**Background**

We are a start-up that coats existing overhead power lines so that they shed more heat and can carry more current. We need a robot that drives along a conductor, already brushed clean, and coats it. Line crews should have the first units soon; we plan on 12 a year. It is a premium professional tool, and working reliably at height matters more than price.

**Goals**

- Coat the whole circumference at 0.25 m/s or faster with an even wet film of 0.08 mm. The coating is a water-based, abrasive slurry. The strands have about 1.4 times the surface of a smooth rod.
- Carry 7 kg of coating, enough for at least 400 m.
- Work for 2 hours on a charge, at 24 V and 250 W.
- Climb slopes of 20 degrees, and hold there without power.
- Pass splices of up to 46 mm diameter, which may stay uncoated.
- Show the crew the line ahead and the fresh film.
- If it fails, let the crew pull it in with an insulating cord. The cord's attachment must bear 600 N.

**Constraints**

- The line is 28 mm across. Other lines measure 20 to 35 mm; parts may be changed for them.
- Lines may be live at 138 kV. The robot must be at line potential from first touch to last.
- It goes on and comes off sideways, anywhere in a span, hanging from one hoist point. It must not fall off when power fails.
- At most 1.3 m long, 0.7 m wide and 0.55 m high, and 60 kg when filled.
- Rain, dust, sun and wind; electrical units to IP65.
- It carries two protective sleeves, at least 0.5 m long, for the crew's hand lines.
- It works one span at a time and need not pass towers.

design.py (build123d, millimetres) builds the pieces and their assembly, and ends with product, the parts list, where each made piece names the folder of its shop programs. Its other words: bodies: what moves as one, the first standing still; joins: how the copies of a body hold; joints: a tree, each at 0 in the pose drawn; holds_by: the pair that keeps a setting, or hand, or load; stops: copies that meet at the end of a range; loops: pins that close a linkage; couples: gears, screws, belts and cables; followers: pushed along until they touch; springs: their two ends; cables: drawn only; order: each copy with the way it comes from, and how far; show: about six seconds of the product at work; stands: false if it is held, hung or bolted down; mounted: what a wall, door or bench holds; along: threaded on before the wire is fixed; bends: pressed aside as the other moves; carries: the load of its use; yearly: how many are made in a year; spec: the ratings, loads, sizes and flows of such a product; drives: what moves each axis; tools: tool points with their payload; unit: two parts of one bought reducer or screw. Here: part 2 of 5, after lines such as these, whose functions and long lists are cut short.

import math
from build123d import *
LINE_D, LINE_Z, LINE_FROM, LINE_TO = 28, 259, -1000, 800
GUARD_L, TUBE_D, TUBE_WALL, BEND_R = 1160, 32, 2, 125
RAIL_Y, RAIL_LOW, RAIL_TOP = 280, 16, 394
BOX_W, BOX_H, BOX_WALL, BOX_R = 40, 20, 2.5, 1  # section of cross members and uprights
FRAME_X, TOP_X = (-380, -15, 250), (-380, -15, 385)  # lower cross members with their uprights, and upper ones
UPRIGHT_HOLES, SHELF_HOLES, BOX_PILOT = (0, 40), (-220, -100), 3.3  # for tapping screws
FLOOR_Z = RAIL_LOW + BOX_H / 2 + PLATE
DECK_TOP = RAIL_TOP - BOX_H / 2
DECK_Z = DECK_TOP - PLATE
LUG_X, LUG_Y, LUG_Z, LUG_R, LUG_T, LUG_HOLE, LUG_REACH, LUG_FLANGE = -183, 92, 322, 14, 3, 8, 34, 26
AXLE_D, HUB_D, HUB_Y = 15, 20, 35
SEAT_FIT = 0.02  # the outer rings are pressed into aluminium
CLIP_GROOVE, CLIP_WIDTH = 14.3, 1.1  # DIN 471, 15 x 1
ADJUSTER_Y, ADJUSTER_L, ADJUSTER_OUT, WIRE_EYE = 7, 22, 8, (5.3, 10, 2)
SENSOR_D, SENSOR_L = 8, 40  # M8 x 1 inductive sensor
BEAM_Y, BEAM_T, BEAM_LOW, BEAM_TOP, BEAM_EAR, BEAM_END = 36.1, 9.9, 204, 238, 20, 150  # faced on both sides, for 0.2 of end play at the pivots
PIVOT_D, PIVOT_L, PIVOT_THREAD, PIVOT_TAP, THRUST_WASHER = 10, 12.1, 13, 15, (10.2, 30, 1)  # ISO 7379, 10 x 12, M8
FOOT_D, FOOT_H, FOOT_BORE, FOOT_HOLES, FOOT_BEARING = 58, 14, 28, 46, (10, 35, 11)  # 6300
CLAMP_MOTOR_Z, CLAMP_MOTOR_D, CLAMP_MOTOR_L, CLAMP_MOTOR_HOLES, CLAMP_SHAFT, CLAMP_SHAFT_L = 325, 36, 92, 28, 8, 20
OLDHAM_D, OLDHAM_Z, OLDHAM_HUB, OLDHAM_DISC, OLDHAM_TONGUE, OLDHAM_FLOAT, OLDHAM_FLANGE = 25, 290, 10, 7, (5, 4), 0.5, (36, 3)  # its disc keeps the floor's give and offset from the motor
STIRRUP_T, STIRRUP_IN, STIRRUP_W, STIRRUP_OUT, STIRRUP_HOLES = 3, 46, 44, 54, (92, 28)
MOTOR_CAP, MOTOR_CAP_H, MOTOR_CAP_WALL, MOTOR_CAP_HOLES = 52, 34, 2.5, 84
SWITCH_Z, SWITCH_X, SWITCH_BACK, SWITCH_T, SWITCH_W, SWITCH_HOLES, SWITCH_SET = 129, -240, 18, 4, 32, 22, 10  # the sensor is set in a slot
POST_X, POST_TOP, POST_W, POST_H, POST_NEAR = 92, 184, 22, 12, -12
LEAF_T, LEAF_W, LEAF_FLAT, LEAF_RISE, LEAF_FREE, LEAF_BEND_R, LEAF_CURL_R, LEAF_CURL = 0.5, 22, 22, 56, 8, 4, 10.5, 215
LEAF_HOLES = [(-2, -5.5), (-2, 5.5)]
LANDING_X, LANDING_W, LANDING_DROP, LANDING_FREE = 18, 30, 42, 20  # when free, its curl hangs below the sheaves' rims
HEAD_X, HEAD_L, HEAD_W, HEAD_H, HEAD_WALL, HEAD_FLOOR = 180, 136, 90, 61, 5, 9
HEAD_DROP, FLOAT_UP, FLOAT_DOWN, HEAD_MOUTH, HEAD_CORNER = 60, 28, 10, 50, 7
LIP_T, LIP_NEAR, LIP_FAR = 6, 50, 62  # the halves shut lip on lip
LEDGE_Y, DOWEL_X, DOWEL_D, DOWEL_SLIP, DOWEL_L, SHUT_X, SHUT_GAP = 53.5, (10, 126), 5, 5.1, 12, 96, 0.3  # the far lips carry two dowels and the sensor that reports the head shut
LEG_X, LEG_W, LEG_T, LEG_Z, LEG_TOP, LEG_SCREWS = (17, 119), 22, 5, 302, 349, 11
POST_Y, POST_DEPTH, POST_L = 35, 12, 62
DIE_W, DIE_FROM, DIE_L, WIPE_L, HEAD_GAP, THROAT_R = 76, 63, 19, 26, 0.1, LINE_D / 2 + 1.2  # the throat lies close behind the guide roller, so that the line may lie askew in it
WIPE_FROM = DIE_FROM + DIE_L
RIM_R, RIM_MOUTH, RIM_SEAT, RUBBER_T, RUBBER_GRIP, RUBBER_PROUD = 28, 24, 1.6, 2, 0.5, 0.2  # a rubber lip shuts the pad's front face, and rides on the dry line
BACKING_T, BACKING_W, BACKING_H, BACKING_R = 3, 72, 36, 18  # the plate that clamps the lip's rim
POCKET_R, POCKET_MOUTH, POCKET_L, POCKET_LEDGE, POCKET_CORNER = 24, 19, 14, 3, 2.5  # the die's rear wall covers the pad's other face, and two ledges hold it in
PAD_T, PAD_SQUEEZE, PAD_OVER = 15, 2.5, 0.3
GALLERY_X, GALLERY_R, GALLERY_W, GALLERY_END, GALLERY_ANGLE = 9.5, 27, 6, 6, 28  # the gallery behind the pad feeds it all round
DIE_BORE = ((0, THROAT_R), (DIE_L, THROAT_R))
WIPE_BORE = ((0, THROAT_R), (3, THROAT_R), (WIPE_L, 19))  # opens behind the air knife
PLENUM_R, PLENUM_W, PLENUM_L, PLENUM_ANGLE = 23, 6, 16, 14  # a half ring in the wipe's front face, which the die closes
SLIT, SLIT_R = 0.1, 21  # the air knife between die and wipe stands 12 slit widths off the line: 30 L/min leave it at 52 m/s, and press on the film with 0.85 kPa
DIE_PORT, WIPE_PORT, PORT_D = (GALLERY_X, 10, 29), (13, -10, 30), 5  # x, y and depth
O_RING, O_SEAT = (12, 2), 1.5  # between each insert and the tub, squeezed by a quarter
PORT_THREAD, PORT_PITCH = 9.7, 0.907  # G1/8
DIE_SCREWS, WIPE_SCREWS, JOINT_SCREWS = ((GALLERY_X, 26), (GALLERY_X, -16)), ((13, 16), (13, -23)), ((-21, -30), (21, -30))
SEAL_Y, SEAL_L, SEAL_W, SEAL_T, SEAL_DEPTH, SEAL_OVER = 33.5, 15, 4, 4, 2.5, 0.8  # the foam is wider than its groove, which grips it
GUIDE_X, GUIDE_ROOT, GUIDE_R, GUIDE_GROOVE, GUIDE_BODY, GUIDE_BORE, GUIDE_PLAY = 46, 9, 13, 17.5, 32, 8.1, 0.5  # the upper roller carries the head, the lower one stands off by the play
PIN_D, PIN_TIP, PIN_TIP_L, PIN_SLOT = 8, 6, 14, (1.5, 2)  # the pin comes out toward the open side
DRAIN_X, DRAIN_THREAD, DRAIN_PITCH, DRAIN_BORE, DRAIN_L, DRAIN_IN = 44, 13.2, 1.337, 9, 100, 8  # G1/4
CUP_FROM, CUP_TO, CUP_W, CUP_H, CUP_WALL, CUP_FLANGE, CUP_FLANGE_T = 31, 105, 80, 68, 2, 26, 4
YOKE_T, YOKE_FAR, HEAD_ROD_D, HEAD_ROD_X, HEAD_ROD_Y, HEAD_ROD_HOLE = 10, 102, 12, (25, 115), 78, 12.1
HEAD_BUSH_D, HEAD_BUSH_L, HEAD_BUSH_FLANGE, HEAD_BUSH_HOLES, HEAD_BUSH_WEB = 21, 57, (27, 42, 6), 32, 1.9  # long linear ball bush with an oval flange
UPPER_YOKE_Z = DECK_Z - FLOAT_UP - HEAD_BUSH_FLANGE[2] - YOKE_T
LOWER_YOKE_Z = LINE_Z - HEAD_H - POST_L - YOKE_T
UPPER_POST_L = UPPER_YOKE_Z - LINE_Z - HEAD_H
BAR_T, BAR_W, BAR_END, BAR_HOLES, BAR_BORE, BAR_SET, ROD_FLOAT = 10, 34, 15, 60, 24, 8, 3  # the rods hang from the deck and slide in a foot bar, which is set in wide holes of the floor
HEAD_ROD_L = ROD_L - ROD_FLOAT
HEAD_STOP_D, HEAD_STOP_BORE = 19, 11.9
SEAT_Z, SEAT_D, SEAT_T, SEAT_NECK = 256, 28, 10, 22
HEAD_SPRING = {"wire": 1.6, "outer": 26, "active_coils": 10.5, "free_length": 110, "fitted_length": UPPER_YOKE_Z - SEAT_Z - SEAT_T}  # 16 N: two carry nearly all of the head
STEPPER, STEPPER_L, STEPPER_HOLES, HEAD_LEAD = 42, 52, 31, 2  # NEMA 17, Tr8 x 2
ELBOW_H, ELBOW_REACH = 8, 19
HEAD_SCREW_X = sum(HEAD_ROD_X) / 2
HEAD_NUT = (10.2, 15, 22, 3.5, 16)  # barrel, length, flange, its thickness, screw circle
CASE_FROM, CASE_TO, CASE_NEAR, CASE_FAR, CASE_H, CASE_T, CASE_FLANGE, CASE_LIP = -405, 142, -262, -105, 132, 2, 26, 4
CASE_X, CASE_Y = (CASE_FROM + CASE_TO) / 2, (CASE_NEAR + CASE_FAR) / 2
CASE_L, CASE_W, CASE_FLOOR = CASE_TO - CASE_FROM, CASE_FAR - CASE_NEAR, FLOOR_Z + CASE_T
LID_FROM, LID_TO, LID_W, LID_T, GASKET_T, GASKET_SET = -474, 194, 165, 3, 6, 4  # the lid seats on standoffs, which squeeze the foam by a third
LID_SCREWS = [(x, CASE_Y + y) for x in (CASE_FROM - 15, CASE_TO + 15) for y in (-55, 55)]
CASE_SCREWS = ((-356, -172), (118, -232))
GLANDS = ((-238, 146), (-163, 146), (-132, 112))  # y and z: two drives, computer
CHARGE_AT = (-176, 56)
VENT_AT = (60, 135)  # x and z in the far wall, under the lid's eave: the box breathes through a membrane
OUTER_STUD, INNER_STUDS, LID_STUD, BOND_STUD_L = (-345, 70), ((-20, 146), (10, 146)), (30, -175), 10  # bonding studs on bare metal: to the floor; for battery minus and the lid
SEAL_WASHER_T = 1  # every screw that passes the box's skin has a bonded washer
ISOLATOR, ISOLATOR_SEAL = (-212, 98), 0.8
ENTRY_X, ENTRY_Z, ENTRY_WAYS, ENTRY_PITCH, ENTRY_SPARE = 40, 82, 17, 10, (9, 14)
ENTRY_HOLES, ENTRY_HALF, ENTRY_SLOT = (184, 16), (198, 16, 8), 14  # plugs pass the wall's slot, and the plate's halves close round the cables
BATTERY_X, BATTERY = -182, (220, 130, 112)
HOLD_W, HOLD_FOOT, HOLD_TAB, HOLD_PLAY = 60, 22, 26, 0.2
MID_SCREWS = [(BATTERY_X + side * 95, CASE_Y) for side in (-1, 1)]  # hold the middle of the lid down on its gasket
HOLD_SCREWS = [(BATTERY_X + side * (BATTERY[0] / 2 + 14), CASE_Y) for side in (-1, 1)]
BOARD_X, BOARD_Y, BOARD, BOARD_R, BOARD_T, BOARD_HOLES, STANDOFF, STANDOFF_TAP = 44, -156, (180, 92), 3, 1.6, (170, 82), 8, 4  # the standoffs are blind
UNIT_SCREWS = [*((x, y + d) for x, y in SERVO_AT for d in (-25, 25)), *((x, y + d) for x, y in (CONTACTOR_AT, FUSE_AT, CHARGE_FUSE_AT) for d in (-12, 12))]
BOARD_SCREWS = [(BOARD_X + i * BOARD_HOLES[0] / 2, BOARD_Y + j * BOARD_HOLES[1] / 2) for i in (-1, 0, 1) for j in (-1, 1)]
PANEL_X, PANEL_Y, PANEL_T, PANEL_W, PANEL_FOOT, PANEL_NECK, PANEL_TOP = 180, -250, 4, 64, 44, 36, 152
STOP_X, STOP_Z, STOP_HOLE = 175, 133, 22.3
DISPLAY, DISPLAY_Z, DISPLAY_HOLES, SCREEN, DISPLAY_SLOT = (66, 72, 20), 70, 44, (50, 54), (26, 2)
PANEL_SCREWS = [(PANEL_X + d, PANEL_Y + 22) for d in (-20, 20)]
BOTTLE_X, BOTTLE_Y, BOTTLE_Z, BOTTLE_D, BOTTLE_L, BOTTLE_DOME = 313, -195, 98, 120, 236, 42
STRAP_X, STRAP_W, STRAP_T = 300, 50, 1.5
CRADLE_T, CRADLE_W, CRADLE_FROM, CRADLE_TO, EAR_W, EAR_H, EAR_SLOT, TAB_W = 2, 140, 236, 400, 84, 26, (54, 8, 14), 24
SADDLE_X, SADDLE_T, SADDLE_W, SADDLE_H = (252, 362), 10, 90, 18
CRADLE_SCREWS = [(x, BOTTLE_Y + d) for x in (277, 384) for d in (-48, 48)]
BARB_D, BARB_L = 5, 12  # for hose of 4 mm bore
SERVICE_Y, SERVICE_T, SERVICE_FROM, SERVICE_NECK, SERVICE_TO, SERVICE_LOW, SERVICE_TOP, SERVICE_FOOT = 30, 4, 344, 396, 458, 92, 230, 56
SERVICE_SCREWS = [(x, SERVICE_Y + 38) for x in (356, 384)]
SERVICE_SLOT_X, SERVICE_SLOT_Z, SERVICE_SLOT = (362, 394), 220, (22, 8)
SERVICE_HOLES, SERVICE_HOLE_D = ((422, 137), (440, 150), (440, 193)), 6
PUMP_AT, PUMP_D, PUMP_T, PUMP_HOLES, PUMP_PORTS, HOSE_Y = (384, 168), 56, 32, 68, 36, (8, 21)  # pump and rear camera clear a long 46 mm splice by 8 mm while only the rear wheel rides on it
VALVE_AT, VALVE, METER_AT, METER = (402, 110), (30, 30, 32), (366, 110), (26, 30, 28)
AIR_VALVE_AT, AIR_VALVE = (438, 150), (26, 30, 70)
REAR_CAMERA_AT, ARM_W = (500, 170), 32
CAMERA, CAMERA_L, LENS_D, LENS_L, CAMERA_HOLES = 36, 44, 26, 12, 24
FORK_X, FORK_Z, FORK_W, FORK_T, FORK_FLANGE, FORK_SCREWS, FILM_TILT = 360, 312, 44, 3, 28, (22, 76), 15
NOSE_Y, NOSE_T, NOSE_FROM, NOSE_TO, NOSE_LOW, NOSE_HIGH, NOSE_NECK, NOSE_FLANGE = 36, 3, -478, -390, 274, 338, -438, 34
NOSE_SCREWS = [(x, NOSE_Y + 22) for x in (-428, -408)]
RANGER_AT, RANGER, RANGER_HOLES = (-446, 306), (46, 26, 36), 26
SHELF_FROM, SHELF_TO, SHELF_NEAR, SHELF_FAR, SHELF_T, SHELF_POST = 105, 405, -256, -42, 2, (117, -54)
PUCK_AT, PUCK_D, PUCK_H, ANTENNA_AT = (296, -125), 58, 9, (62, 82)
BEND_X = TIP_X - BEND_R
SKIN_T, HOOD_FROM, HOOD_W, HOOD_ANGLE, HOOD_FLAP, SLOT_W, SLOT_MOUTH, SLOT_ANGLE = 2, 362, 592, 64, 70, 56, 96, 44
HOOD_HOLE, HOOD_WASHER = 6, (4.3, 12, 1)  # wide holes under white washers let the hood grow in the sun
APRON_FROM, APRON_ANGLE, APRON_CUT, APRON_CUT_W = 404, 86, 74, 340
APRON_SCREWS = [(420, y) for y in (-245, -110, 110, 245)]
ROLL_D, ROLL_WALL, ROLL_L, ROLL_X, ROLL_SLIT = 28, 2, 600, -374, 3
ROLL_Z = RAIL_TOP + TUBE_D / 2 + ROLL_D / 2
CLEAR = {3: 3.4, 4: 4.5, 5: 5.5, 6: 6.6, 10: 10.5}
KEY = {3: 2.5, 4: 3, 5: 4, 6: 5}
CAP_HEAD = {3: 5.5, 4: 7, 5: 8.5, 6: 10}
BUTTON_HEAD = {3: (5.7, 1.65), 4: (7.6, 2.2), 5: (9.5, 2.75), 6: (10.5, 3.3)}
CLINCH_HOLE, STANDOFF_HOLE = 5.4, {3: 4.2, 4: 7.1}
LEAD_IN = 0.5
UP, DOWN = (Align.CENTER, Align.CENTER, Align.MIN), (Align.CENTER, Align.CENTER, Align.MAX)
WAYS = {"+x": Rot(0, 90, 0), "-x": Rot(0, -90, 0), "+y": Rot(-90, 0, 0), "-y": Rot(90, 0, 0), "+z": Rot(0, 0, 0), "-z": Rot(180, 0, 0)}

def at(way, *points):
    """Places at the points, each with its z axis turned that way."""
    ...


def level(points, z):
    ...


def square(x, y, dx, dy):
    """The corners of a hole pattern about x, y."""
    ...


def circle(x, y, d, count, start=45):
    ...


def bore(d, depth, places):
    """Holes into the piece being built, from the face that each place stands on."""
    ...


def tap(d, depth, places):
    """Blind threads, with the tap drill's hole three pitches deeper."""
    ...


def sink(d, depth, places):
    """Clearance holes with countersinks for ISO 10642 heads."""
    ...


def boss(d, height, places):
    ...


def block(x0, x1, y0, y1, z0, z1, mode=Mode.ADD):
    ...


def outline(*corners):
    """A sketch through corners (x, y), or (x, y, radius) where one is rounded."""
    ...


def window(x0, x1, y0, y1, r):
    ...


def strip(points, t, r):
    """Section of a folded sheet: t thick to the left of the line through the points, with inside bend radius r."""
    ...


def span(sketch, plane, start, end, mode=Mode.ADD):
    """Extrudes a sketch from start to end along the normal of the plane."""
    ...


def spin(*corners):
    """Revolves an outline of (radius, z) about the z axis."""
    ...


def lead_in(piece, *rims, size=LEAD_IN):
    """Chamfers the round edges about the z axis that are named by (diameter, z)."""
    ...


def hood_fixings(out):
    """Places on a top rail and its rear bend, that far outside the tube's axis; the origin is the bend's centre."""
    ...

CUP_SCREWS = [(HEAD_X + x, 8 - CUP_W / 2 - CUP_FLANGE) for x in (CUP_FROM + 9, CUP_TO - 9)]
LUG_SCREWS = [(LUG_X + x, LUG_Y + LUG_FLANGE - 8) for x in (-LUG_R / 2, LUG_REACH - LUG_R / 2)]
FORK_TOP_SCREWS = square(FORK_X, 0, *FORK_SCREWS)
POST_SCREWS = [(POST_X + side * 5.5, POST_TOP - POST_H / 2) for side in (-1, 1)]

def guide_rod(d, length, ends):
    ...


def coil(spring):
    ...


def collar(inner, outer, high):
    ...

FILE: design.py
def make_screw_foot():
    """Holds the lead screw's bearing down on the floor, which takes the clamp's thrust"""
    seat, width = FOOT_BEARING[1] - SEAT_FIT / 2, FOOT_BEARING[2]
    with BuildPart() as foot:
        spin((seat / 2, 0), (FOOT_D / 2, 0), (FOOT_D / 2, FOOT_H), (FOOT_BORE / 2, FOOT_H), (FOOT_BORE / 2, width), (seat / 2, width))
        lead_in(foot, (seat, 0), (FOOT_D, 0), (FOOT_D, FOOT_H))
        bore(4, FOOT_H, at("-z", *level(circle(0, 0, FOOT_HOLES, 4), 0)))
    return foot.part


def make_stirrup():
    """Hangs the clamp motor in the deck's opening."""
    x, top = STIRRUP_IN / 2, DECK_TOP + STIRRUP_T - CLAMP_MOTOR_Z
    with BuildPart() as stirrup:
        span(strip([(STIRRUP_OUT, top), (x, top), (x, 0), (-x, 0), (-x, top), (-STIRRUP_OUT, top)], STIRRUP_T, STIRRUP_T + 1), Plane.XZ, -STIRRUP_W / 2, STIRRUP_W / 2)
        bore(22.2, STIRRUP_T, at("+z", (0, 0, 0)))
        bore(CLEAR[3], STIRRUP_T, at("+z", *level(circle(0, 0, CLAMP_MOTOR_HOLES, 4), 0)))
        bore(CLEAR[4], STIRRUP_T, at("+z", *level([*square(0, 0, *STIRRUP_HOLES), (-MOTOR_CAP_HOLES / 2, 0), (MOTOR_CAP_HOLES / 2, 0)], top)))
    return stirrup.part


def make_motor_cap():
    half, wall = MOTOR_CAP / 2, MOTOR_CAP_WALL
    with BuildPart() as cap:
        span(window(-half, half, -half, half, 5), Plane.XY, 0, MOTOR_CAP_H)
        chamfer(cap.edges().group_by(Axis.Z)[-1], 2)
        span(window(-MOTOR_CAP_HOLES / 2 - 7, MOTOR_CAP_HOLES / 2 + 7, -7, 7, 5), Plane.XY, 0, 4)
        span(window(wall - half, half - wall, wall - half, half - wall, 3), Plane.XY, 0, MOTOR_CAP_H - wall, Mode.SUBTRACT)
        block(-7, 7, 0, half, 0, MOTOR_CAP_H - 7, Mode.SUBTRACT)  # for the motor's plug
        bore(CLEAR[4], 4, at("+z", *((side * MOTOR_CAP_HOLES / 2, 0, 4) for side in (-1, 1))))
    return cap.part


def make_switch_bracket():
    high = SWITCH_Z - FLOOR_Z
    with BuildPart() as bracket:
        span(strip([(0, high + SWITCH_W / 2), (0, 0), (SWITCH_W, 0)], SWITCH_T, SWITCH_T + 1), Plane.YZ, -SWITCH_W / 2, SWITCH_W / 2)
        with BuildSketch(Plane.XZ):
            with Locations((0, high)):
                SlotCenterToCenter(SWITCH_SET, SENSOR_D + 0.4, rotation=90)
        extrude(amount=-SWITCH_T, mode=Mode.SUBTRACT)
        bore(CLEAR[4], SWITCH_T, at("+z", *((side * SWITCH_W / 4, SWITCH_HOLES, SWITCH_T) for side in (-1, 1))))
    return bracket.part


# Bonding contacts


def make_contact_post():
    """Its top face lies on z = 0, under the conductor."""
    with BuildPart() as post:
        block(-POST_W / 2, POST_W / 2, POST_NEAR, BEAM_Y, -POST_H, 0)
        tap(4, 12, at("+y", *((x - POST_X, BEAM_Y, z - POST_TOP) for x, z in POST_SCREWS)))
        bore(4, POST_H, at("+z", *level(LEAF_HOLES, 0)))
    return post.part


def contact_strip(width, angle, reach):
    """A spring strip that rises at that angle to a curl, whose crown lies reach above its foot."""
    a, bend, curl = math.radians(angle), LEAF_BEND_R + LEAF_T, LEAF_CURL_R
    rise = (reach - LEAF_T - (bend + curl) * (1 - math.cos(a))) / math.sin(a)
    with BuildPart() as leaf:
        with BuildSketch(Plane.XZ):
            with BuildLine():
                flat = Line((-POST_W / 2, 0), (LEAF_FLAT - POST_W / 2, 0))
                knee = JernArc(flat @ 1, flat % 1, bend, angle)
                arm = Line(knee @ 1, knee @ 1 + (knee % 1) * rise)
                JernArc(arm @ 1, arm % 1, curl, -LEAF_CURL)
                offset(amount=LEAF_T, side=Side.LEFT)
            make_face()
        extrude(amount=width / 2, both=True)
        bore(CLEAR[4], LEAF_T, at("+z", *level(LEAF_HOLES, LEAF_T)))
    return leaf.part


def make_contact_leaf():
    """Rides under the bare conductor while the clamp is shut."""
    return contact_strip(LEAF_W, LEAF_RISE, LINE_Z - LINE_D / 2 - POST_TOP)


def make_landing_leaf():
    """Hangs in two bare threads of the deck. It meets the conductor before the treads do and leaves it last, so the cage is at line potential whatever the clamp does"""
    return contact_strip(LANDING_W, LANDING_DROP, DECK_Z - LINE_Z - LINE_D / 2)


# Coating head

INSERT_SCREWS = [(DIE_FROM + x, y) for x, y in DIE_SCREWS] + [(WIPE_FROM + x, y) for x, y in WIPE_SCREWS]
PORTS = [(DIE_FROM + DIE_PORT[0], DIE_PORT[1]), (WIPE_FROM + WIPE_PORT[0], WIPE_PORT[1])]
POSTS = [(x, y) for x in LEG_X for y in (-POST_Y, POST_Y)]
LEG_HOLES = [x + side * LEG_SCREWS / 2 for x in LEG_X for side in (-1, 1)]
UPPER_POSTS = [(x, POST_Y) for x in LEG_X]
BUSH_SCREWS = [(x, HEAD_ROD_Y + side * HEAD_BUSH_HOLES / 2) for x in HEAD_ROD_X for side in (-1, 1)]
UPPER_DROP = LINE_D / 2 + GUIDE_ROOT
LOWER_DROP = UPPER_DROP + GUIDE_PLAY
INSERT_H = HEAD_H - HEAD_FLOOR


def head_lips(far):
    return window(0, HEAD_L, *sorted((-far * LIP_NEAR, far * LIP_FAR)), 3)


def head_half(far, drop):
    """far is the sign of y on the side of the guide rods; the roller's pin lies drop below the split."""
    half, under = HEAD_W / 2, lambda points: at("-z", *level(points, -HEAD_H))
    side = lambda sign: at("+y" if sign > 0 else "-y", (GUIDE_X, sign * half, -drop))
    with BuildPart() as tub:
        span(window(0, HEAD_L, -half, half, 3), Plane.XY, -HEAD_H, 0)
        span(head_lips(far), Plane.XY, -LIP_T, 0)
        span(window(HEAD_WALL, HEAD_L - HEAD_WALL, HEAD_WALL - half, half - HEAD_WALL, HEAD_CORNER), Plane.XY, -INSERT_H, 0, Mode.SUBTRACT)
        block(0, HEAD_L, -HEAD_MOUTH / 2, HEAD_MOUTH / 2, -HEAD_MOUTH / 2, 0, Mode.SUBTRACT)
        bore(CLEAR[4], HEAD_FLOOR, under(INSERT_SCREWS))
        bore(PORT_THREAD, HEAD_FLOOR, under(PORTS))
        bore(PIN_D + 0.1, HEAD_WALL, side(-far))
        bore(PIN_TIP + 0.1, HEAD_WALL, side(far))
    return tub.part


def make_upper_half():
    ledge = lambda *xs: at("+z", *((x, -LEDGE_Y, 0) for x in xs))
    with BuildPart() as tub:
        add(head_half(-1, UPPER_DROP))
        tap(4, 10, at("+y", *((x, HEAD_W / 2, HEAD_FLOOR / 2 - HEAD_H) for x in LEG_HOLES)))
        bore(5, HEAD_FLOOR, at("-z", *((x, -y, -HEAD_H) for x, y in UPPER_POSTS)))
        bore(SENSOR_D, LIP_T, ledge(SHUT_X))
        with Locations(*ledge(*DOWEL_X)):
            CounterSinkHole(DOWEL_SLIP / 2, DOWEL_SLIP / 2 + LEAD_IN, LIP_T, 90)
    return tub.part


def make_lower_half():
    with BuildPart() as tub:
        add(head_half(1, LOWER_DROP))
        bore(5, HEAD_FLOOR, at("-z", *level(POSTS, -HEAD_H)))
        bore(DRAIN_THREAD, HEAD_FLOOR, at("-z", (DRAIN_X, 0, -HEAD_H)))
        bore(DOWEL_D, LIP_T, at("+z", *((x, LEDGE_Y, 0) for x in DOWEL_X)))
    return tub.part


def head_insert(profile, port, screws):
    """An acetal block with half the bore in its top, fed through the tub's floor."""
    length, mouth = profile[-1][0], at("-z", (*port[:2], -INSERT_H))
    with BuildPart() as insert:
        block(0, length, -DIE_W / 2, DIE_W / 2, -INSERT_H, -HEAD_GAP)
        revolve(outline((0, 0), *profile, (length, 0)), Axis.X, mode=Mode.SUBTRACT)
        bore(PORT_D, port[2], mouth)
        bore(O_RING[0] + 2 * O_RING[1], O_SEAT, mouth)
        tap(4, 14, at("-z", *level(screws, -INSERT_H)))
    return insert.part


def ledged_half(r, mouth, top):
    """Half a disc whose shoulders lie under two ledges, with a neck between these up to top."""
    with BuildSketch() as sketch:
        Circle(r)
        split(bisect_by=Plane.XZ.offset(POCKET_LEDGE))
        fillet(sketch.vertices(), POCKET_CORNER)
        with Locations((0, top)):
            Rectangle(2 * mouth, top + POCKET_LEDGE, align=(Align.CENTER, Align.MAX))
    return sketch.sketch


def half_groove(r, width, angle):
    """A groove with round ends, which stay that angle under the split."""
    with BuildLine() as arc:
        CenterArc((0, 0), r, 180 + angle, 180 - 2 * angle)
    with BuildSketch() as groove:
        SlotArc(arc.edge(), width)
    return groove.sketch


def make_die_half():
    """Pad and lip go into its front face. Like the wipe, the pad, the lip and the guide rollers, it is changed with the size of the conductor"""
    with BuildPart() as die:
        add(head_insert(DIE_BORE, DIE_PORT, DIE_SCREWS))
        span(ledged_half(RIM_R, RIM_MOUTH, 0), Plane.YZ, 0, RIM_SEAT, Mode.SUBTRACT)
        span(ledged_half(POCKET_R, POCKET_MOUTH, 0), Plane.YZ, 0, RIM_SEAT + POCKET_L, Mode.SUBTRACT)
        span(half_groove(GALLERY_R - GALLERY_END, 2 * GALLERY_END, GALLERY_ANGLE), Plane.YZ, GALLERY_X - GALLERY_W / 2, GALLERY_X + GALLERY_W / 2, Mode.SUBTRACT)
        with BuildSketch(Plane.XY.offset(-HEAD_GAP)):
            with Locations((DIE_L / 2, SEAL_Y)):
                SlotOverall(SEAL_L, SEAL_W)
        extrude(amount=-SEAL_DEPTH, mode=Mode.SUBTRACT)
        bore(CLEAR[4], DIE_L, at("-x", *((0, y, z) for y, z in JOINT_SCREWS)))
    return die.part


def make_wipe_half():
    """Screwed to the die's rear face; the slit between them blows a sheet of air that evens the film."""
    with BuildPart() as wipe:
        add(head_insert(WIPE_BORE, WIPE_PORT, WIPE_SCREWS))
        span(half_groove(PLENUM_R, PLENUM_W, PLENUM_ANGLE), Plane.YZ, 0, PLENUM_L, Mode.SUBTRACT)
        bore(2 * SLIT_R, SLIT, at("-x", (0, 0, 0)))
        bore(CLEAR[4], WIPE_L, at("-x", *((0, y, z) for y, z in JOINT_SCREWS)))
    return wipe.part


def make_pad():
    """Open-cell foam that wipes on all that the pump meters: 10 mL a metre, a wet film of 0.08 mm"""
    with BuildPart() as pad:
        span(ledged_half(POCKET_R + PAD_OVER, POCKET_MOUTH + PAD_OVER, PAD_OVER), Plane.YZ, 0, PAD_T)
        bore(LINE_D - 2 * PAD_SQUEEZE, PAD_T, at("-x", (0, 0, 0)))
    return pad.part


def make_die_lip():
    """Keeps the coating from leaving the pad forward"""
    with BuildPart() as lip:
        span(ledged_half(RIM_R, RIM_MOUTH, RUBBER_PROUD), Plane.YZ, 0, RUBBER_T)
        bore(LINE_D - 2 * RUBBER_GRIP, RUBBER_T, at("-x", (0, 0, 0)))
    return lip.part


def make_lip_plate():
    """The nut plate of the two screws that draw wipe, die and lip together"""
    half = BACKING_W / 2
    with BuildPart() as plate:
        span(outline((-half, -HEAD_GAP), (-half, -BACKING_H, 6), (half, -BACKING_H, 6), (half, -HEAD_GAP)), Plane.YZ, 0, BACKING_T)
        bore(2 * BACKING_R, BACKING_T, at("-x", (0, 0, 0)))
        bore(4, BACKING_T, at("-x", *((0, y, z) for y, z in JOINT_SCREWS)))
    return plate.part


def make_die_seal():
    with BuildPart() as seal:
        with BuildSketch():
            SlotOverall(SEAL_L + SEAL_OVER, SEAL_W + SEAL_OVER)
        extrude(amount=SEAL_T)
    return seal.part


def make_guide_roller():
    """Centres the head on the dry conductor, ahead of the die."""
    length = HEAD_W - 2 * HEAD_WALL - 0.6
    with BuildPart() as roller:
        Cylinder(GUIDE_R, GUIDE_BODY)
        Cylinder(GUIDE_ROOT - 2, length)
        with BuildSketch(Plane.XZ):
            with Locations((GUIDE_ROOT + GUIDE_GROOVE, 0)):
                Circle(GUIDE_GROOVE)
        revolve(axis=Axis.Z, mode=Mode.SUBTRACT)
        bore(GUIDE_BORE, length, at("+z", (0, 0, length / 2)))
    return roller.part


def make_roller_pin():
    """Its shoulder bears on the far wall, and its slotted end lies flush in the near one"""
    long, (width, depth) = HEAD_W - HEAD_WALL, PIN_SLOT
    with BuildPart() as pin:
        spin((0, 0), (PIN_D / 2, 0), (PIN_D / 2, long), (PIN_TIP / 2, long), (PIN_TIP / 2, long + PIN_TIP_L), (0, long + PIN_TIP_L))
        lead_in(pin, (PIN_D, 0), (PIN_TIP, long + PIN_TIP_L))
        block(-PIN_D, PIN_D, -width / 2, width / 2, 0, depth, Mode.SUBTRACT)
    return pin.part


def make_drip_cup():
    """Takes 0.35 L of surplus, rain and wash water from the drain, which dips into it as the head opens"""
    y, wall = CUP_W / 2, CUP_WALL
    with BuildPart() as cup:
        span(window(CUP_FROM, CUP_TO, -y, y, 8), Plane.XY, 0, CUP_H)
        span(window(CUP_FROM, CUP_TO, -y - CUP_FLANGE, 0, 8), Plane.XY, 0, CUP_FLANGE_T)
        span(window(CUP_FROM + wall, CUP_TO - wall, wall - y, y - wall, 8 - wall), Plane.XY, wall, CUP_H, Mode.SUBTRACT)
        bore(CLEAR[4], CUP_FLANGE_T, at("+z", *((px - HEAD_X, py, CUP_FLANGE_T) for px, py in CUP_SCREWS)))
    return cup.part


def make_head_leg():
    """Drawn flat: y is the height."""
    top = UPPER_YOKE_Z + YOKE_T
    with BuildPart() as leg:
        span(window(-LEG_W / 2, LEG_W / 2, 0, LEG_TOP - LEG_Z, 1.5), Plane.XY, 0, LEG_T)
        bore(CLEAR[4], LEG_T, at("+z", *((side * LEG_SCREWS / 2, z - LEG_Z, LEG_T) for side in (-1, 1) for z in (LINE_Z + HEAD_H - HEAD_FLOOR / 2, top - YOKE_T / 2))))
    return leg.part


def head_post(length):
    with BuildPart() as post:
        Box(LEG_W, POST_DEPTH, length, align=UP)
        bore(CLEAR[5], length, at("-z", (0, 0, 0)))
    return post.part


def make_head_post():
    return head_post(POST_L)


def make_upper_post():
    """Two of them hold the upper half on the side away from its legs"""
    return head_post(UPPER_POST_L)


def yoke():
    """A fork that reaches from the two guide rods to the legs of a head half."""
    x0, x1, near = LEG_X[0] - LEG_W / 2, LEG_X[1] + LEG_W / 2, -HEAD_W / 2
    with BuildPart() as plate:
        span(outline((x0, near), (x0 + LEG_W, near), (x0 + LEG_W, -near, 10), (x1 - LEG_W, -near, 10), (x1 - LEG_W, near), (x1, near), (x1, YOKE_FAR, 12), (x0, YOKE_FAR, 12)), Plane.XY, 0, YOKE_T)
        bore(HEAD_BUSH_D, YOKE_T, at("+z", *((x, HEAD_ROD_Y, YOKE_T) for x in HEAD_ROD_X)))
        bore(4, YOKE_T, at("+z", *level(BUSH_SCREWS, YOKE_T)))
    return plate.part


def make_upper_yoke():
    with BuildPart() as plate:
        add(yoke())
        sink(3, YOKE_T, at("+z", *level(square(HEAD_SCREW_X, HEAD_ROD_Y, STEPPER_HOLES, STEPPER_HOLES), YOKE_T)))
        sink(5, YOKE_T, at("+z", *level(UPPER_POSTS, YOKE_T)))
        tap(4, 12, at("-y", *((x, -HEAD_W / 2, YOKE_T / 2) for x in LEG_HOLES)))
    return plate.part


def make_lower_yoke():
    top = lambda points: at("+z", *level(points, YOKE_T))
    with BuildPart() as plate:
        add(yoke())
        bore(CLEAR[5], YOKE_T, top(POSTS))
        bore(HEAD_NUT[0] + 0.3, YOKE_T, top([(HEAD_SCREW_X, HEAD_ROD_Y)]))
        bore(3, YOKE_T, top(circle(HEAD_SCREW_X, HEAD_ROD_Y, HEAD_NUT[4], 4)))
    return plate.part


def make_foot_bar():
    """Holds the lower ends of the head's rods sideways only; its origin is under the head's screw"""
    x, face = HEAD_ROD_X[1] - HEAD_SCREW_X, lambda *xs: at("+z", *((u, 0, BAR_T) for u in xs))
    with BuildPart() as bar:
        span(window(-x - BAR_END, x + BAR_END, -BAR_W / 2, BAR_W / 2, 8), Plane.XY, 0, BAR_T)
        bore(BAR_BORE, BAR_T, face(0))
        bore(HEAD_ROD_HOLE, BAR_T, face(-x, x))
        bore(5, BAR_T, face(-BAR_HOLES / 2, BAR_HOLES / 2))
    return bar.part


def make_head_stop():
    """Grips the foot of a head rod, and stands on the foot bar; the lower half lands on it"""
    return collar(HEAD_STOP_BORE, HEAD_STOP_D, LOWER_YOKE_Z - HEAD_BUSH_FLANGE[2] - HEAD_DROP - FLOOR_Z - BAR_T)


def make_spring_seat():
    """Set on the rod to balance the head; its neck guides the spring, and meets the ball bush at the end of the float downward."""
    top = DECK_Z - FLOAT_UP - HEAD_BUSH_L - FLOAT_DOWN - SEAT_Z
    with BuildPart() as seat:
        spin((HEAD_ROD_HOLE / 2, 0), (SEAT_D / 2, 0), (SEAT_D / 2, SEAT_T), (SEAT_NECK / 2, SEAT_T), (SEAT_NECK / 2, top), (HEAD_ROD_HOLE / 2, top))
        lead_in(seat, (SEAT_D, 0), (HEAD_ROD_HOLE, 0), (HEAD_ROD_HOLE, top), (SEAT_NECK, top))
        bore(5, SEAT_D / 2, at("+y", (0, SEAT_D / 2, SEAT_T / 2)))
    return seat.part


def make_head_spring():
    return coil(HEAD_SPRING)


# Blue box and what is screwed to the floor

ENTRY_SCREWS = square(ENTRY_X, ENTRY_Z, *ENTRY_HOLES)


def make_case():
    """The floor and the long walls, which run on past the end walls for the welds; its origin is the middle of its underside."""
    x, y, t = CASE_L / 2 + CASE_LIP, CASE_W / 2, CASE_T
    base = lambda points: at("+z", *((px - CASE_X, py - CASE_Y, t) for px, py in points))
    wall = lambda *points: at("+y", *((px - CASE_X, y, pz - FLOOR_Z) for px, pz in points))
    with BuildPart() as case:
        span(strip([(-y, CASE_H), (-y, 0), (y, 0), (y, CASE_H)], t, t), Plane.YZ, -x, x)
        bore(CLEAR[5], t, base([*CASE_SCREWS, *HOLD_SCREWS]))
        bore(CLEAR[4], t, base(UNIT_SCREWS))
        bore(STANDOFF_HOLE[3], t, base(BOARD_SCREWS))
        bore(CLINCH_HOLE, t, wall(*ENTRY_SCREWS))
        bore(4, t, wall(OUTER_STUD, *INNER_STUDS))
        bore(12.2, t, wall(VENT_AT))
        with BuildSketch(Plane.XZ.offset(-y)):
            with Locations((ENTRY_X - CASE_X, ENTRY_Z - FLOOR_Z)):
                SlotOverall(ENTRY_WAYS * ENTRY_PITCH, ENTRY_SLOT)
        extrude(amount=t, mode=Mode.SUBTRACT)
    return case.part


def make_end_wall():
    """Welded tight into the case, with a flange for the lid; its origin is the middle of the foot of its outer face."""
    y, t, high = CASE_W / 2 - CASE_T, CASE_T, CASE_H - CASE_T
    with BuildPart() as wall:
        span(strip([(-CASE_FLANGE, high - t), (0, high - t), (0, 0)], t, t), Plane.XZ, -y, y)
        fillet(wall.edges().filter_by(Axis.X).group_by(Axis.Z)[0], t)
        bore(STANDOFF_HOLE[4], t, at("+z", *((px - CASE_FROM, py - CASE_Y, high) for px, py in LID_SCREWS if px < CASE_X)))
    return wall.part


def make_front_wall():
    face = lambda *points: at("-x", *((0, y - CASE_Y, z - CASE_FLOOR) for y, z in points))
    with BuildPart() as wall:
        add(make_end_wall())
        bore(16.2, CASE_T, face(*GLANDS, CHARGE_AT))
        bore(22.3, CASE_T, face(ISOLATOR))
    return wall.part

def make_lid():
    with BuildPart() as lid:
        span(window(LID_FROM - CASE_X, LID_TO - CASE_X, -LID_W / 2, LID_W / 2, 3), Plane.XY, 0, LID_T)
        bore(CLEAR[4], LID_T, at("+z", *((x - CASE_X, y - CASE_Y, LID_T) for x, y in LID_SCREWS + MID_SCREWS)))
        bore(4, LID_T, at("+z", (LID_STUD[0] - CASE_X, LID_STUD[1] - CASE_Y, LID_T)))
    return lid.part


def make_lid_gasket():
    """Closed-cell foam, stuck under the lid"""
    x, y = CASE_L / 2, CASE_W / 2
    with BuildPart() as gasket:
        span(window(-x - CASE_FLANGE, x + CASE_FLANGE, -LID_W / 2, LID_W / 2, 3), Plane.XY, 0, GASKET_T)
        span(window(6 - x, x - 6, 8 - y, y - 8, 6), Plane.XY, 0, GASKET_T, Mode.SUBTRACT)
        bore(STANDOFF_HOLE[4] + 1, GASKET_T, at("+z", *((px - CASE_X, py - CASE_Y, GASKET_T) for px, py in LID_SCREWS)))
    return gasket.part


def make_battery_clamp():
    """Its feet stand on sealing washers."""
    x, y, high = BATTERY[0] / 2 + HOLD_PLAY, BATTERY[1] / 2 + HOLD_PLAY, BATTERY[2] - SEAL_WASHER_T
    with BuildPart() as clamp:
        span(strip([(-x - HOLD_FOOT, 0), (-x, 0), (-x, high), (x, high), (x, 0), (x + HOLD_FOOT, 0)], CASE_T, CASE_T), Plane.XZ, -HOLD_W / 2, HOLD_W / 2)
        span(strip([(-y, high - HOLD_TAB), (-y, high), (y, high), (y, high - HOLD_TAB)], CASE_T, CASE_T), Plane.YZ, -HOLD_W / 2, HOLD_W / 2)
        bore(CLEAR[5], CASE_T, at("+z", *((px - BATTERY_X, 0, CASE_T) for px, _ in HOLD_SCREWS)))
        bore(STANDOFF_HOLE[4], CASE_T, at("+z", *((px - BATTERY_X, 0, high + CASE_T) for px, _ in MID_SCREWS)))
    return clamp.part


def make_control_board():
    with BuildPart() as board:
        span(window(-BOARD[0] / 2, BOARD[0] / 2, -BOARD[1] / 2, BOARD[1] / 2, BOARD_R), Plane.XY, 0, BOARD_T)
        bore(3.2, BOARD_T, at("+z", *((x - BOARD_X, y - BOARD_Y, BOARD_T) for x, y in BOARD_SCREWS)))
    return board.part


def make_button_panel():
    half, neck, x, shoulder, top = PANEL_W / 2, PANEL_NECK / 2, STOP_X - PANEL_X, DISPLAY_Z + DISPLAY[1] / 2 - FLOOR_Z, PANEL_TOP - FLOOR_Z
    face = lambda *points: at("-y", *((px, 0, pz - FLOOR_Z) for px, pz in points))
    with BuildPart() as panel:
        span(strip([(0, top), (0, 0), (PANEL_FOOT, 0)], PANEL_T, PANEL_T + 1), Plane.YZ, -half, half)
        span(outline((-half, 0), (half, 0), (half, shoulder, 3), (x + neck, shoulder, 2), (x + neck, top, 3), (x - neck, top, 3), (x - neck, shoulder, 2), (-half, shoulder, 3)), Plane.XZ, -PANEL_FOOT, 0, Mode.INTERSECT)
        bore(STOP_HOLE, PANEL_T, face((x, STOP_Z)))
        bore(CLEAR[3], PANEL_T, face(*((0, DISPLAY_Z + side * DISPLAY_HOLES / 2) for side in (-1, 1))))
        bore(13, PANEL_T, face((-16, DISPLAY_Z)))
        bore(CLINCH_HOLE, PANEL_T, at("+z", *((px - PANEL_X, py - PANEL_Y, PANEL_T) for px, py in PANEL_SCREWS)))
    return panel.part


def make_cradle():
    """The strap runs through the slots in two ears; two tabs fence the bottle."""
    y, t, section = CRADLE_W / 2, CRADLE_T, strip([(-CRADLE_W / 2, EAR_H), (-CRADLE_W / 2, 0), (CRADLE_W / 2, 0), (CRADLE_W / 2, EAR_H)], CRADLE_T, CRADLE_T)
    x0, x1, (width, height, z) = CRADLE_FROM - STRAP_X, CRADLE_TO - STRAP_X, EAR_SLOT
    with BuildPart() as cradle:
        span(section, Plane.YZ, -EAR_W / 2, EAR_W / 2)
        span(section, Plane.YZ, x1 - TAB_W, x1)
        fillet(cradle.edges().filter_by(Axis.Y).group_by(Axis.Z)[-1], 6)
        block(x0, x1, 4 * t - y, y - 4 * t, 0, t)
        span(window(-width / 2, width / 2, z - height / 2, z + height / 2, 2), Plane.XZ, -y, y, Mode.SUBTRACT)
        bore(CLEAR[4], t, at("+z", *((px - STRAP_X, py - BOTTLE_Y, t) for px, py in CRADLE_SCREWS)))
    return cradle.part


def make_saddle():
    """Drawn flat: y is the height."""
    with BuildPart() as saddle:
        span(window(-SADDLE_W / 2, SADDLE_W / 2, 0, SADDLE_H, 2), Plane.XY, 0, SADDLE_T)
        bore(BOTTLE_D, SADDLE_T, at("+z", (0, BOTTLE_Z - FLOOR_Z - CRADLE_T, SADDLE_T)))
    return saddle.part


PUMP_SCREWS = circle(*PUMP_AT, PUMP_HOLES, 2, 0)
SERVICE_NEAR_SCREWS = [(x, z + d) for x, z in (VALVE_AT, METER_AT) for d in (-8, 8)]
REAR_CAMERA_SCREWS = [(REAR_CAMERA_AT[0] + side * CAMERA_HOLES / 2, REAR_CAMERA_AT[1]) for side in (-1, 1)]
AIR_VALVE_SCREWS = [(AIR_VALVE_AT[0], AIR_VALVE_AT[1] + d) for d in (-20, 20)]


def make_service_plate():
    """Its origin is the front corner of its foot."""
    local = lambda points: [(x - SERVICE_FROM, z - FLOOR_Z, *r) for x, z, *r in points]
    face = lambda points: at("-y", *((x, 0, z) for x, z in local(points)))
    tip, (_, arm) = REAR_CAMERA_AT[0] + CAMERA_L / 2, REAR_CAMERA_AT
    with BuildPart() as plate:
        span(strip([(0, SERVICE_TOP - FLOOR_Z), (0, 0), (SERVICE_FOOT, 0)], SERVICE_T, SERVICE_T + 1), Plane.YZ, 0, tip - SERVICE_FROM)
        span(outline(*local([(SERVICE_FROM, FLOOR_Z), (SERVICE_NECK, FLOOR_Z), (SERVICE_NECK, SERVICE_LOW, 10), (SERVICE_TO, SERVICE_LOW, 24), (SERVICE_TO, arm - ARM_W / 2, 6), (tip, arm - ARM_W / 2, 6),
                             (tip, arm + ARM_W / 2, 6), (SERVICE_TO, arm + ARM_W / 2, 4), (SERVICE_TO, SERVICE_TOP, 24), (SERVICE_FROM, SERVICE_TOP, 12)])), Plane.XZ, -SERVICE_FOOT, 0, Mode.INTERSECT)
        bore(38, SERVICE_T, face([PUMP_AT]))
        bore(SERVICE_HOLE_D, SERVICE_T, face(SERVICE_HOLES))
        with BuildSketch(Plane.XZ):
            with Locations(*local([(x, SERVICE_SLOT_Z) for x in SERVICE_SLOT_X])):
                RectangleRounded(*SERVICE_SLOT, 2)
        extrude(amount=-SERVICE_T, mode=Mode.SUBTRACT)
        bore(CLEAR[4], SERVICE_T, face(PUMP_SCREWS + SERVICE_NEAR_SCREWS + REAR_CAMERA_SCREWS + AIR_VALVE_SCREWS))
        bore(CLEAR[5], SERVICE_T, at("+z", *((x - SERVICE_FROM, y - SERVICE_Y, SERVICE_T) for x, y in SERVICE_SCREWS)))
    return plate.part


# Brackets on the deck


def make_camera_ear():
    """Two of them hold the camera that watches the wet film; the origin is the middle of the pivot."""
    y, top, r = CAMERA / 2, DECK_Z - FORK_Z - FORK_T, FORK_W / 2
    with BuildPart() as ear:
        span(strip([(y + FORK_FLANGE, top + FORK_T), (y, top + FORK_T), (y, -r)], FORK_T, FORK_T + 1), Plane.YZ, -r, r)
        with BuildSketch(Plane.XZ):
            Rectangle(FORK_W, top + FORK_T, align=(Align.CENTER, Align.MIN))
            Circle(r)
        extrude(amount=y + FORK_FLANGE, both=True, mode=Mode.INTERSECT)
        bore(CLEAR[5], FORK_T, at("-y", (0, y, 0)))
        bore(CLEAR[4], FORK_T, at("-z", *((px - FORK_X, py, top) for px, py in FORK_TOP_SCREWS if py > 0)))
    return ear.part


def make_nose_plate():
    """Carries the range sensor ahead of the front wheel; its origin is the rear corner of its flange."""
    local = lambda points: [(x - NOSE_TO, z - DECK_Z, *r) for x, z, *r in points]
    with BuildPart() as plate:
        span(strip([(NOSE_FLANGE, 0), (0, 0), (0, NOSE_LOW - DECK_Z)], NOSE_T, NOSE_T + 1), Plane.YZ, NOSE_FROM - NOSE_TO, 0)
        span(outline(*local([(NOSE_TO, DECK_Z), (NOSE_NECK, DECK_Z), (NOSE_NECK, NOSE_HIGH, 6), (NOSE_FROM, NOSE_HIGH, 20), (NOSE_FROM, NOSE_LOW, 20), (NOSE_TO, NOSE_LOW, 4)])), Plane.XZ, -NOSE_FLANGE, 0, Mode.INTERSECT)
        bore(CLEAR[4], NOSE_T, at("-y", *((RANGER_AT[0] + side * RANGER_HOLES / 2 - NOSE_TO, 0, RANGER_AT[1] - DECK_Z) for side in (-1, 1))))
        bore(CLEAR[4], NOSE_T, at("+z", *((x - NOSE_TO, y - NOSE_Y, 0) for x, y in NOSE_SCREWS)))
    return plate.part


def make_tether_lug():
    """Takes the hand line that steadies the robot on the hoist; it is towed by the lever at the front. Its origin is the middle of the hole."""
    top, r = DECK_Z - LUG_Z, LUG_R
    with BuildPart() as lug:
        span(strip([(LUG_FLANGE, top), (0, top), (0, -r)], LUG_T, LUG_T + 1), Plane.YZ, -r, LUG_REACH)
        span(outline((-r, top), (-r, -r, r - 1), (r, -r, r - 1), (LUG_REACH, r, r), (LUG_REACH, top)), Plane.XZ, -LUG_FLANGE, 0, Mode.INTERSECT)
        bore(LUG_HOLE, LUG_T, at("-y", (0, 0, 0)))
        bore(CLEAR[4], LUG_T, at("+z", *((x - LUG_X, y - LUG_Y, top) for x, y in LUG_SCREWS)))
    return lug.part


def make_antenna_shelf():
    """Shades the head, and is the ground plane of the round antenna."""
    top = lambda points: at("+z", *((x - TOP_X[2], y, SHELF_T) for x, y in points))
    with BuildPart() as shelf:
        span(window(SHELF_FROM - TOP_X[2], SHELF_TO - TOP_X[2], SHELF_NEAR, SHELF_FAR, 8), Plane.XY, 0, SHELF_T)
        bore(CLEAR[4], SHELF_T, top([(TOP_X[2], y) for y in SHELF_HOLES]))
        bore(CLEAR[5], SHELF_T, top([SHELF_POST]))
        bore(CLEAR[10], SHELF_T, top([PUCK_AT]))
    return shelf.part


# White covers


def make_hood():
    """Keeps wind and sun off the wet film; its origin is the centre of the upper rear bends."""
    r, a = BEND_R + TUBE_D / 2, math.radians(HOOD_ANGLE)
    knee, flap = r * math.tan(a / 2), Plane(origin=(r * math.sin(a), 0, r * math.cos(a)), x_dir=(math.cos(a), 0, -math.sin(a)), z_dir=(math.sin(a), 0, math.cos(a)))
    with BuildPart() as hood:
        span(strip([(HOOD_FROM - BEND_X, r), (knee, r), (knee + (knee + HOOD_FLAP) * math.cos(a), r - (knee + HOOD_FLAP) * math.sin(a))], SKIN_T, r), Plane.XZ, -HOOD_W / 2, HOOD_W / 2)
        span(outline((0, 0), *((2 * r * math.sin(b), 2 * r * math.cos(b)) for b in (math.radians(SLOT_ANGLE), a))), Plane.XZ, -SLOT_W / 2, SLOT_W / 2, Mode.SUBTRACT)
        span(outline((0, -SLOT_W / 2), (HOOD_FLAP, -SLOT_MOUTH / 2), (HOOD_FLAP, SLOT_MOUTH / 2), (0, SLOT_W / 2)), flap, -1, SKIN_T + 1, Mode.SUBTRACT)
        bore(HOOD_HOLE, 2 * SKIN_T, [Pos(0, y, 0) * place for place in hood_fixings(TUBE_D / 2 + SKIN_T) for y in (-RAIL_Y, RAIL_Y)])
    return hood.part


def make_apron():
    """Catches drips, inside the lower rear bends; its origin is their centre."""
    r = BEND_R - TUBE_D / 2
    ray = lambda angle, length: (length * math.sin(math.radians(angle)), -length * math.cos(math.radians(angle)))
    with BuildPart() as apron:
        with BuildSketch(Plane.XZ):
            with BuildLine():
                flat = Line((APRON_FROM - BEND_X, -r), (0, -r))
                JernArc(flat @ 1, flat % 1, r, APRON_ANGLE)
                offset(amount=SKIN_T, side=Side.LEFT)
            make_face()
        extrude(amount=RAIL_Y, both=True)
        span(outline((0, 0), ray(APRON_CUT, 2 * r), ray(90, 2 * r)), Plane.XZ, -APRON_CUT_W / 2, APRON_CUT_W / 2, Mode.SUBTRACT)
        bore(CLEAR[4] + 0.5, SKIN_T, at("+z", *((x - BEND_X, y, SKIN_T - r) for x, y in APRON_SCREWS)))
    return apron.part


def make_cover_tube():
    """One of two slit white sleeves that are stowed across the front cross member."""
    with BuildPart() as tube:
        Cylinder(ROLL_D / 2, ROLL_L)
        Cylinder(ROLL_D / 2 - ROLL_WALL, ROLL_L, mode=Mode.SUBTRACT)
        block(0, ROLL_D, -ROLL_SLIT / 2, ROLL_SLIT / 2, -ROLL_L / 2, ROLL_L / 2, Mode.SUBTRACT)
    return tube.part


# Fasteners and other standard parts


def hexagon(across, z0, z1, mode=Mode.ADD):
    with BuildSketch() as sketch:
        RegularPolygon(across / 2, 6, major_radius=False)
    span(sketch.sketch, Plane.XY, z0, z1, mode)


def ring(inner, outer, height):
    with BuildPart() as part:
        spin((inner / 2, 0), (outer / 2, 0), (outer / 2, height), (inner / 2, height))
    return part.part


def shank(d, length):
    return [(0, -length), (0.4 * d, -length), (d / 2, 0.1 * d - length)]


def make_cap_screw(d, length):
    with BuildPart() as screw:
        spin(*shank(d, length), (d / 2, 0), (CAP_HEAD[d] / 2, 0), (CAP_HEAD[d] / 2, 0.9 * d), (CAP_HEAD[d] / 2 - 0.1 * d, d), (0, d))
        hexagon(KEY[d], 0.45 * d, d, Mode.SUBTRACT)
    return screw.part


def make_button_screw(d, length):
    head, high = BUTTON_HEAD[d]
    with BuildPart() as screw:
        spin(*shank(d, length), (d / 2, 0), (head / 2, 0), (head / 2, 0.55 * high, 0.5 * high), (0.22 * head, high), (0, high))
        hexagon(0.62 * d, 0.3 * high, high, Mode.SUBTRACT)
    return screw.part


def make_sunk_screw(d, length):
    with BuildPart() as screw:
        spin(*shank(d, length), (d / 2, -0.62 * d), (1.12 * d, 0), (0, 0))
        hexagon(0.65 * d, -0.42 * d, 0, Mode.SUBTRACT)
    return screw.part


def make_set_screw(d, length):
    with BuildPart() as screw:
        spin(*shank(d, length), (d / 2, 0), (0, 0))
        hexagon(d / 2, -0.45 * d, 0, Mode.SUBTRACT)
    return screw.part


def make_tapping_screw(d, length):
    with BuildPart() as screw:
        spin((0, -length), (0.1 * d, -length), (d / 2, 0.8 * d - length), (d / 2, 0), (0.95 * d, 0), (0.95 * d, 0.8 * d, 0.4 * d), (0, 0.8 * d))
        with Locations((0, 0, 0.8 * d)):
            with PolarLocations(0, 2, 0, 180):
                Box(d, 0.2 * d, d, mode=Mode.SUBTRACT)
    return screw.part


def make_nut(d, across, high, collar=0):
    with BuildPart() as nut:
        hexagon(across, 0, high)
        if collar:
            boss(across - 1, collar, at("+z", (0, 0, high)))
        bore(d, high + collar, at("-z", (0, 0, 0)))
    return nut.part


def make_clinch_nut():
    with BuildPart() as nut:
        spin((2, -0.9), (CLINCH_HOLE / 2, -0.9), (CLINCH_HOLE / 2, 0), (3.95, 0), (3.95, 2), (2, 2))
    return nut.part


def make_standoff(d, high):
    return ring(d, STANDOFF_HOLE[d], CASE_T + high)


def make_blind_standoff():
    with BuildPart() as standoff:
        Cylinder(STANDOFF_HOLE[3] / 2, CASE_T + STANDOFF, align=UP)
        bore(3, STANDOFF_TAP, at("+z", (0, 0, CASE_T + STANDOFF)))
    return standoff.part


def make_bond_stud():
    with BuildPart() as stud:
        spin((0, 0), (2, 0), (2, BOND_STUD_L - 0.5), (1.55, BOND_STUD_L), (0, BOND_STUD_L))
    return stud.part


def make_hex_plug(d, length, across, high):
    """Its head seats on z = 0."""
    with BuildPart() as plug:
        spin(*shank(d, length), (d / 2, 0), (0, 0))
        hexagon(across, 0, high)
    return plug.part


def make_vent():
    """The membrane lies under its cap, and breathes through three windows."""
    with BuildPart() as vent:
        add(make_hex_plug(12, 10, 17, 4))
        boss(16, 4, at("+z", (0, 0, 4)))
        bore(6, 13, at("-z", (0, 0, -10)))
        bore(2, 3, [Rot(0, 0, angle) * Pos(8, 0, 5.5) * WAYS["+x"] for angle in (0, 120, 240)])
    return vent.part


def make_cable_adjuster():
    """A hollow screw with a socket for the sheath."""
    with BuildPart() as adjuster:
        add(make_hex_plug(6, ADJUSTER_L, 8, 8))
        bore(2.2, ADJUSTER_L + 8, at("+z", (0, 0, 8)))
        bore(5.2, 6, at("+z", (0, 0, 8)))
    return adjuster.part


def make_o_ring():
    with BuildPart() as seal:
        Torus(sum(O_RING) / 2, O_RING[1] / 2)
    return seal.part


def make_inner_ring(d, outer, width):
    return ring(d, d + 0.32 * (outer - d), width)


def make_outer_ring(d, outer, width):
    return ring(d + 0.32 * (outer - d) + 0.6, outer, width)


def make_circlip():
    with BuildPart() as clip:
        add(ring(CLIP_GROOVE, HUB_D, 1))
        block(-1.2, 1.2, 0, HUB_D, 0, 1, Mode.SUBTRACT)
    return clip.part


def make_key(width, length):
    """Lies along z, with its underside on x = 0."""
    with BuildPart() as key:
        with BuildSketch(Plane.YZ):
            SlotOverall(length, width, rotation=90)
        extrude(amount=width)
    return key.part


def make_dowel(d, length):
    with BuildPart() as pin:
        Cylinder(d / 2, length, align=UP)
        lead_in(pin, (d, 0), (d, length), size=d / 10)
    return pin.part


def make_shoulder_screw():
    """Its shoulder seats on z = 0."""
    r, top = PIVOT_D / 2 - 0.02, PIVOT_L + 7
    with BuildPart() as screw:
        spin(*shank(8, PIVOT_THREAD), (4, -2.8), (3.1, -2.8), (3.1, 0), (r, 0), (r, PIVOT_L), (8, PIVOT_L), (8, top - 0.7), (7.3, top), (0, top))
        hexagon(5, top - 4, top, Mode.SUBTRACT)
    return screw.part


def make_head_rod():
    return guide_rod(HEAD_ROD_D, HEAD_ROD_L, at("+z", (0, 0, HEAD_ROD_L)))


def make_head_bush():
    """The flange lies above z = 0, the barrel below."""
    width, length, thick = HEAD_BUSH_FLANGE
    holes = at("+z", *((0, side * HEAD_BUSH_HOLES / 2, thick) for side in (-1, 1)))
    with BuildPart() as bush:
        with BuildSketch():
            Circle(length / 2)
            Rectangle(width, length, mode=Mode.INTERSECT)
        extrude(amount=thick)
        boss(HEAD_BUSH_D - 0.04, HEAD_BUSH_L - thick, at("-z", (0, 0, 0)))
        lead_in(bush, (HEAD_BUSH_D - 0.04, thick - HEAD_BUSH_L))
        bore(HEAD_ROD_D + 0.06, HEAD_BUSH_L, at("+z", (0, 0, thick)))
        bore(CLEAR[4], thick, holes)
        bore(7.5, thick - HEAD_BUSH_WEB, holes)
    return bush.part


def make_oldham_hub(turn, flange=None):
    """Its tongue lies on top, turned from x by that angle; its set screw comes in along y."""
    width, high = OLDHAM_TONGUE
    with BuildPart() as hub:
        with BuildSketch(Plane.XY.offset(OLDHAM_HUB)):
            Circle(OLDHAM_D / 2)
            Rectangle(OLDHAM_D, width, rotation=turn, mode=Mode.INTERSECT)
        extrude(amount=high)
        boss(OLDHAM_D, OLDHAM_HUB, at("+z", (0, 0, 0)))
        if flange:
            boss(*flange, at("+z", (0, 0, 0)))
        bore(CLAMP_SHAFT, OLDHAM_HUB + high, at("-z", (0, 0, 0)))
        bore(5, OLDHAM_D / 2, at("+y", (0, OLDHAM_D / 2, OLDHAM_HUB - 4)))
    return hub.part


def make_oldham_disc():
    r, half, deep = OLDHAM_D / 2, OLDHAM_TONGUE[0] / 2 + 0.02, OLDHAM_TONGUE[1]
    with BuildPart() as disc:
        add(ring(CLAMP_SHAFT + 3, OLDHAM_D, OLDHAM_DISC))
        block(-r, r, -half, half, 0, deep, Mode.SUBTRACT)
        block(-half, half, -r, r, OLDHAM_DISC - deep, OLDHAM_DISC, Mode.SUBTRACT)
    return disc.part


def make_charge_socket():
    """M12, T-coded, under its screw cap; its flange seats on z = 0."""
    with BuildPart() as socket:
        spin((0, -15), (8, -15), (8, 4), (8.5, 4), (8.5, 16, 1.5), (0, 16))
        hexagon(19, 0, 4)
    return socket.part


def make_lifting_eye():
    """DIN 580 M10."""
    with BuildPart() as eye:
        spin(*shank(10, 17), (5, 0), (12.5, 0), (12.5, 3), (8, 8), (0, 8))
        with Locations((0, 0, 22.5)):
            Torus(17.5, 5, rotation=(90, 0, 0))
    return eye.part


def make_gland():
    with BuildPart() as gland:
        spin((0, -8), (8, -8), (8, 0), (7.6, 0), (7.6, 5.5), (10.6, 5.5), (10.6, 20), (7.6, 25), (0, 25))
        hexagon(19, 0, 3.5)
        bore(8.4, 33, at("+z", (0, 0, 25)))
    return gland.part


def make_elbow():
    """A low banjo, G1/8 to hose of 4 mm bore; its barb points along x."""
    with BuildPart() as elbow:
        boss(PORT_THREAD, 6, at("-z", (0, 0, 0)))
        boss(2 * (ELBOW_REACH - BARB_L), ELBOW_H + 5, at("+z", (0, 0, 0)))
        hexagon(13, ELBOW_H + 5, 2 * ELBOW_H)
        boss(BARB_D, ELBOW_REACH, at("+x", (0, 0, ELBOW_H)))
        bore(5, ELBOW_H + 9, at("-z", (0, 0, -6)))
        bore(3.4, ELBOW_REACH, at("+x", (ELBOW_REACH, 0, ELBOW_H)))
    return elbow.part


def band(inside, width, t=STRAP_T):
    """A closed strap round the outline inside, lying about z."""
    with BuildPart() as loop:
        span(offset(inside, t, mode=Mode.PRIVATE) - inside, Plane.XY, -width / 2, width / 2)
    return loop.part


def girth(r, z_top, corners):
    """The taut outline over a circle at height z_top and round corners (half width, height) below it."""
    half, z = corners[0]
    a = math.atan2(z - z_top, half) + math.acos(r / math.hypot(half, z - z_top))
    x, y = r * math.cos(a), z_top + r * math.sin(a)
    with BuildSketch() as sketch:
        with BuildLine():
            ThreePointArc((-x, y), (0, z_top + r), (x, y))
            Polyline((x, y), *corners, *((-u, v) for u, v in corners[::-1]), (-x, y))
        make_face()
    return sketch.sketch


def make_bottle_strap():
    half, top, slot = CRADLE_W / 2, FLOOR_Z + EAR_H - BOTTLE_Z, FLOOR_Z + EAR_SLOT[2] + EAR_SLOT[1] / 2 - BOTTLE_Z
    return band(girth(BOTTLE_D / 2, 0, [(half, top), (half, slot), (half - CRADLE_T, slot), (12, -BOTTLE_D / 2)]), STRAP_W)


def make_tie_band():
    x, top = BOX_W / 2 + ROLL_X - FRAME_X[0], RAIL_TOP + BOX_H / 2 - ROLL_Z
    with BuildSketch() as inside:
        with BuildLine():
            ThreePointArc((-ROLL_D / 2, ROLL_D), (0, 1.5 * ROLL_D), (ROLL_D / 2, ROLL_D))
            Polyline((ROLL_D / 2, ROLL_D), (ROLL_D / 2, 0), (BOX_W - x, top), (BOX_W - x, top - BOX_H), (-x, top - BOX_H), (-x, top), (-ROLL_D / 2, ROLL_D))
        make_face()
    return band(inside.sketch, 22)


def make_roll_band(width):
    with BuildSketch() as inside:
        with Locations((0, ROLL_D / 2)):
            SlotCenterToCenter(ROLL_D, ROLL_D, rotation=90)
    return band(inside.sketch, width, 1)


# Motors and screws; each has its mounting face (the stepper its front, as it is held by its rear) on z = 0 and its shaft along +z


def can(*steps):
    """Round housings behind z = 0, one after another as (diameter, length), with a seam between them."""
    z = 0
    for d, length in steps:
        spin((0, z), (d / 2 - 0.5, z), (d / 2, z - 0.5), (d / 2, z - length + 0.5), (d / 2 - 0.5, z - length), (0, z - length))
        z -= length
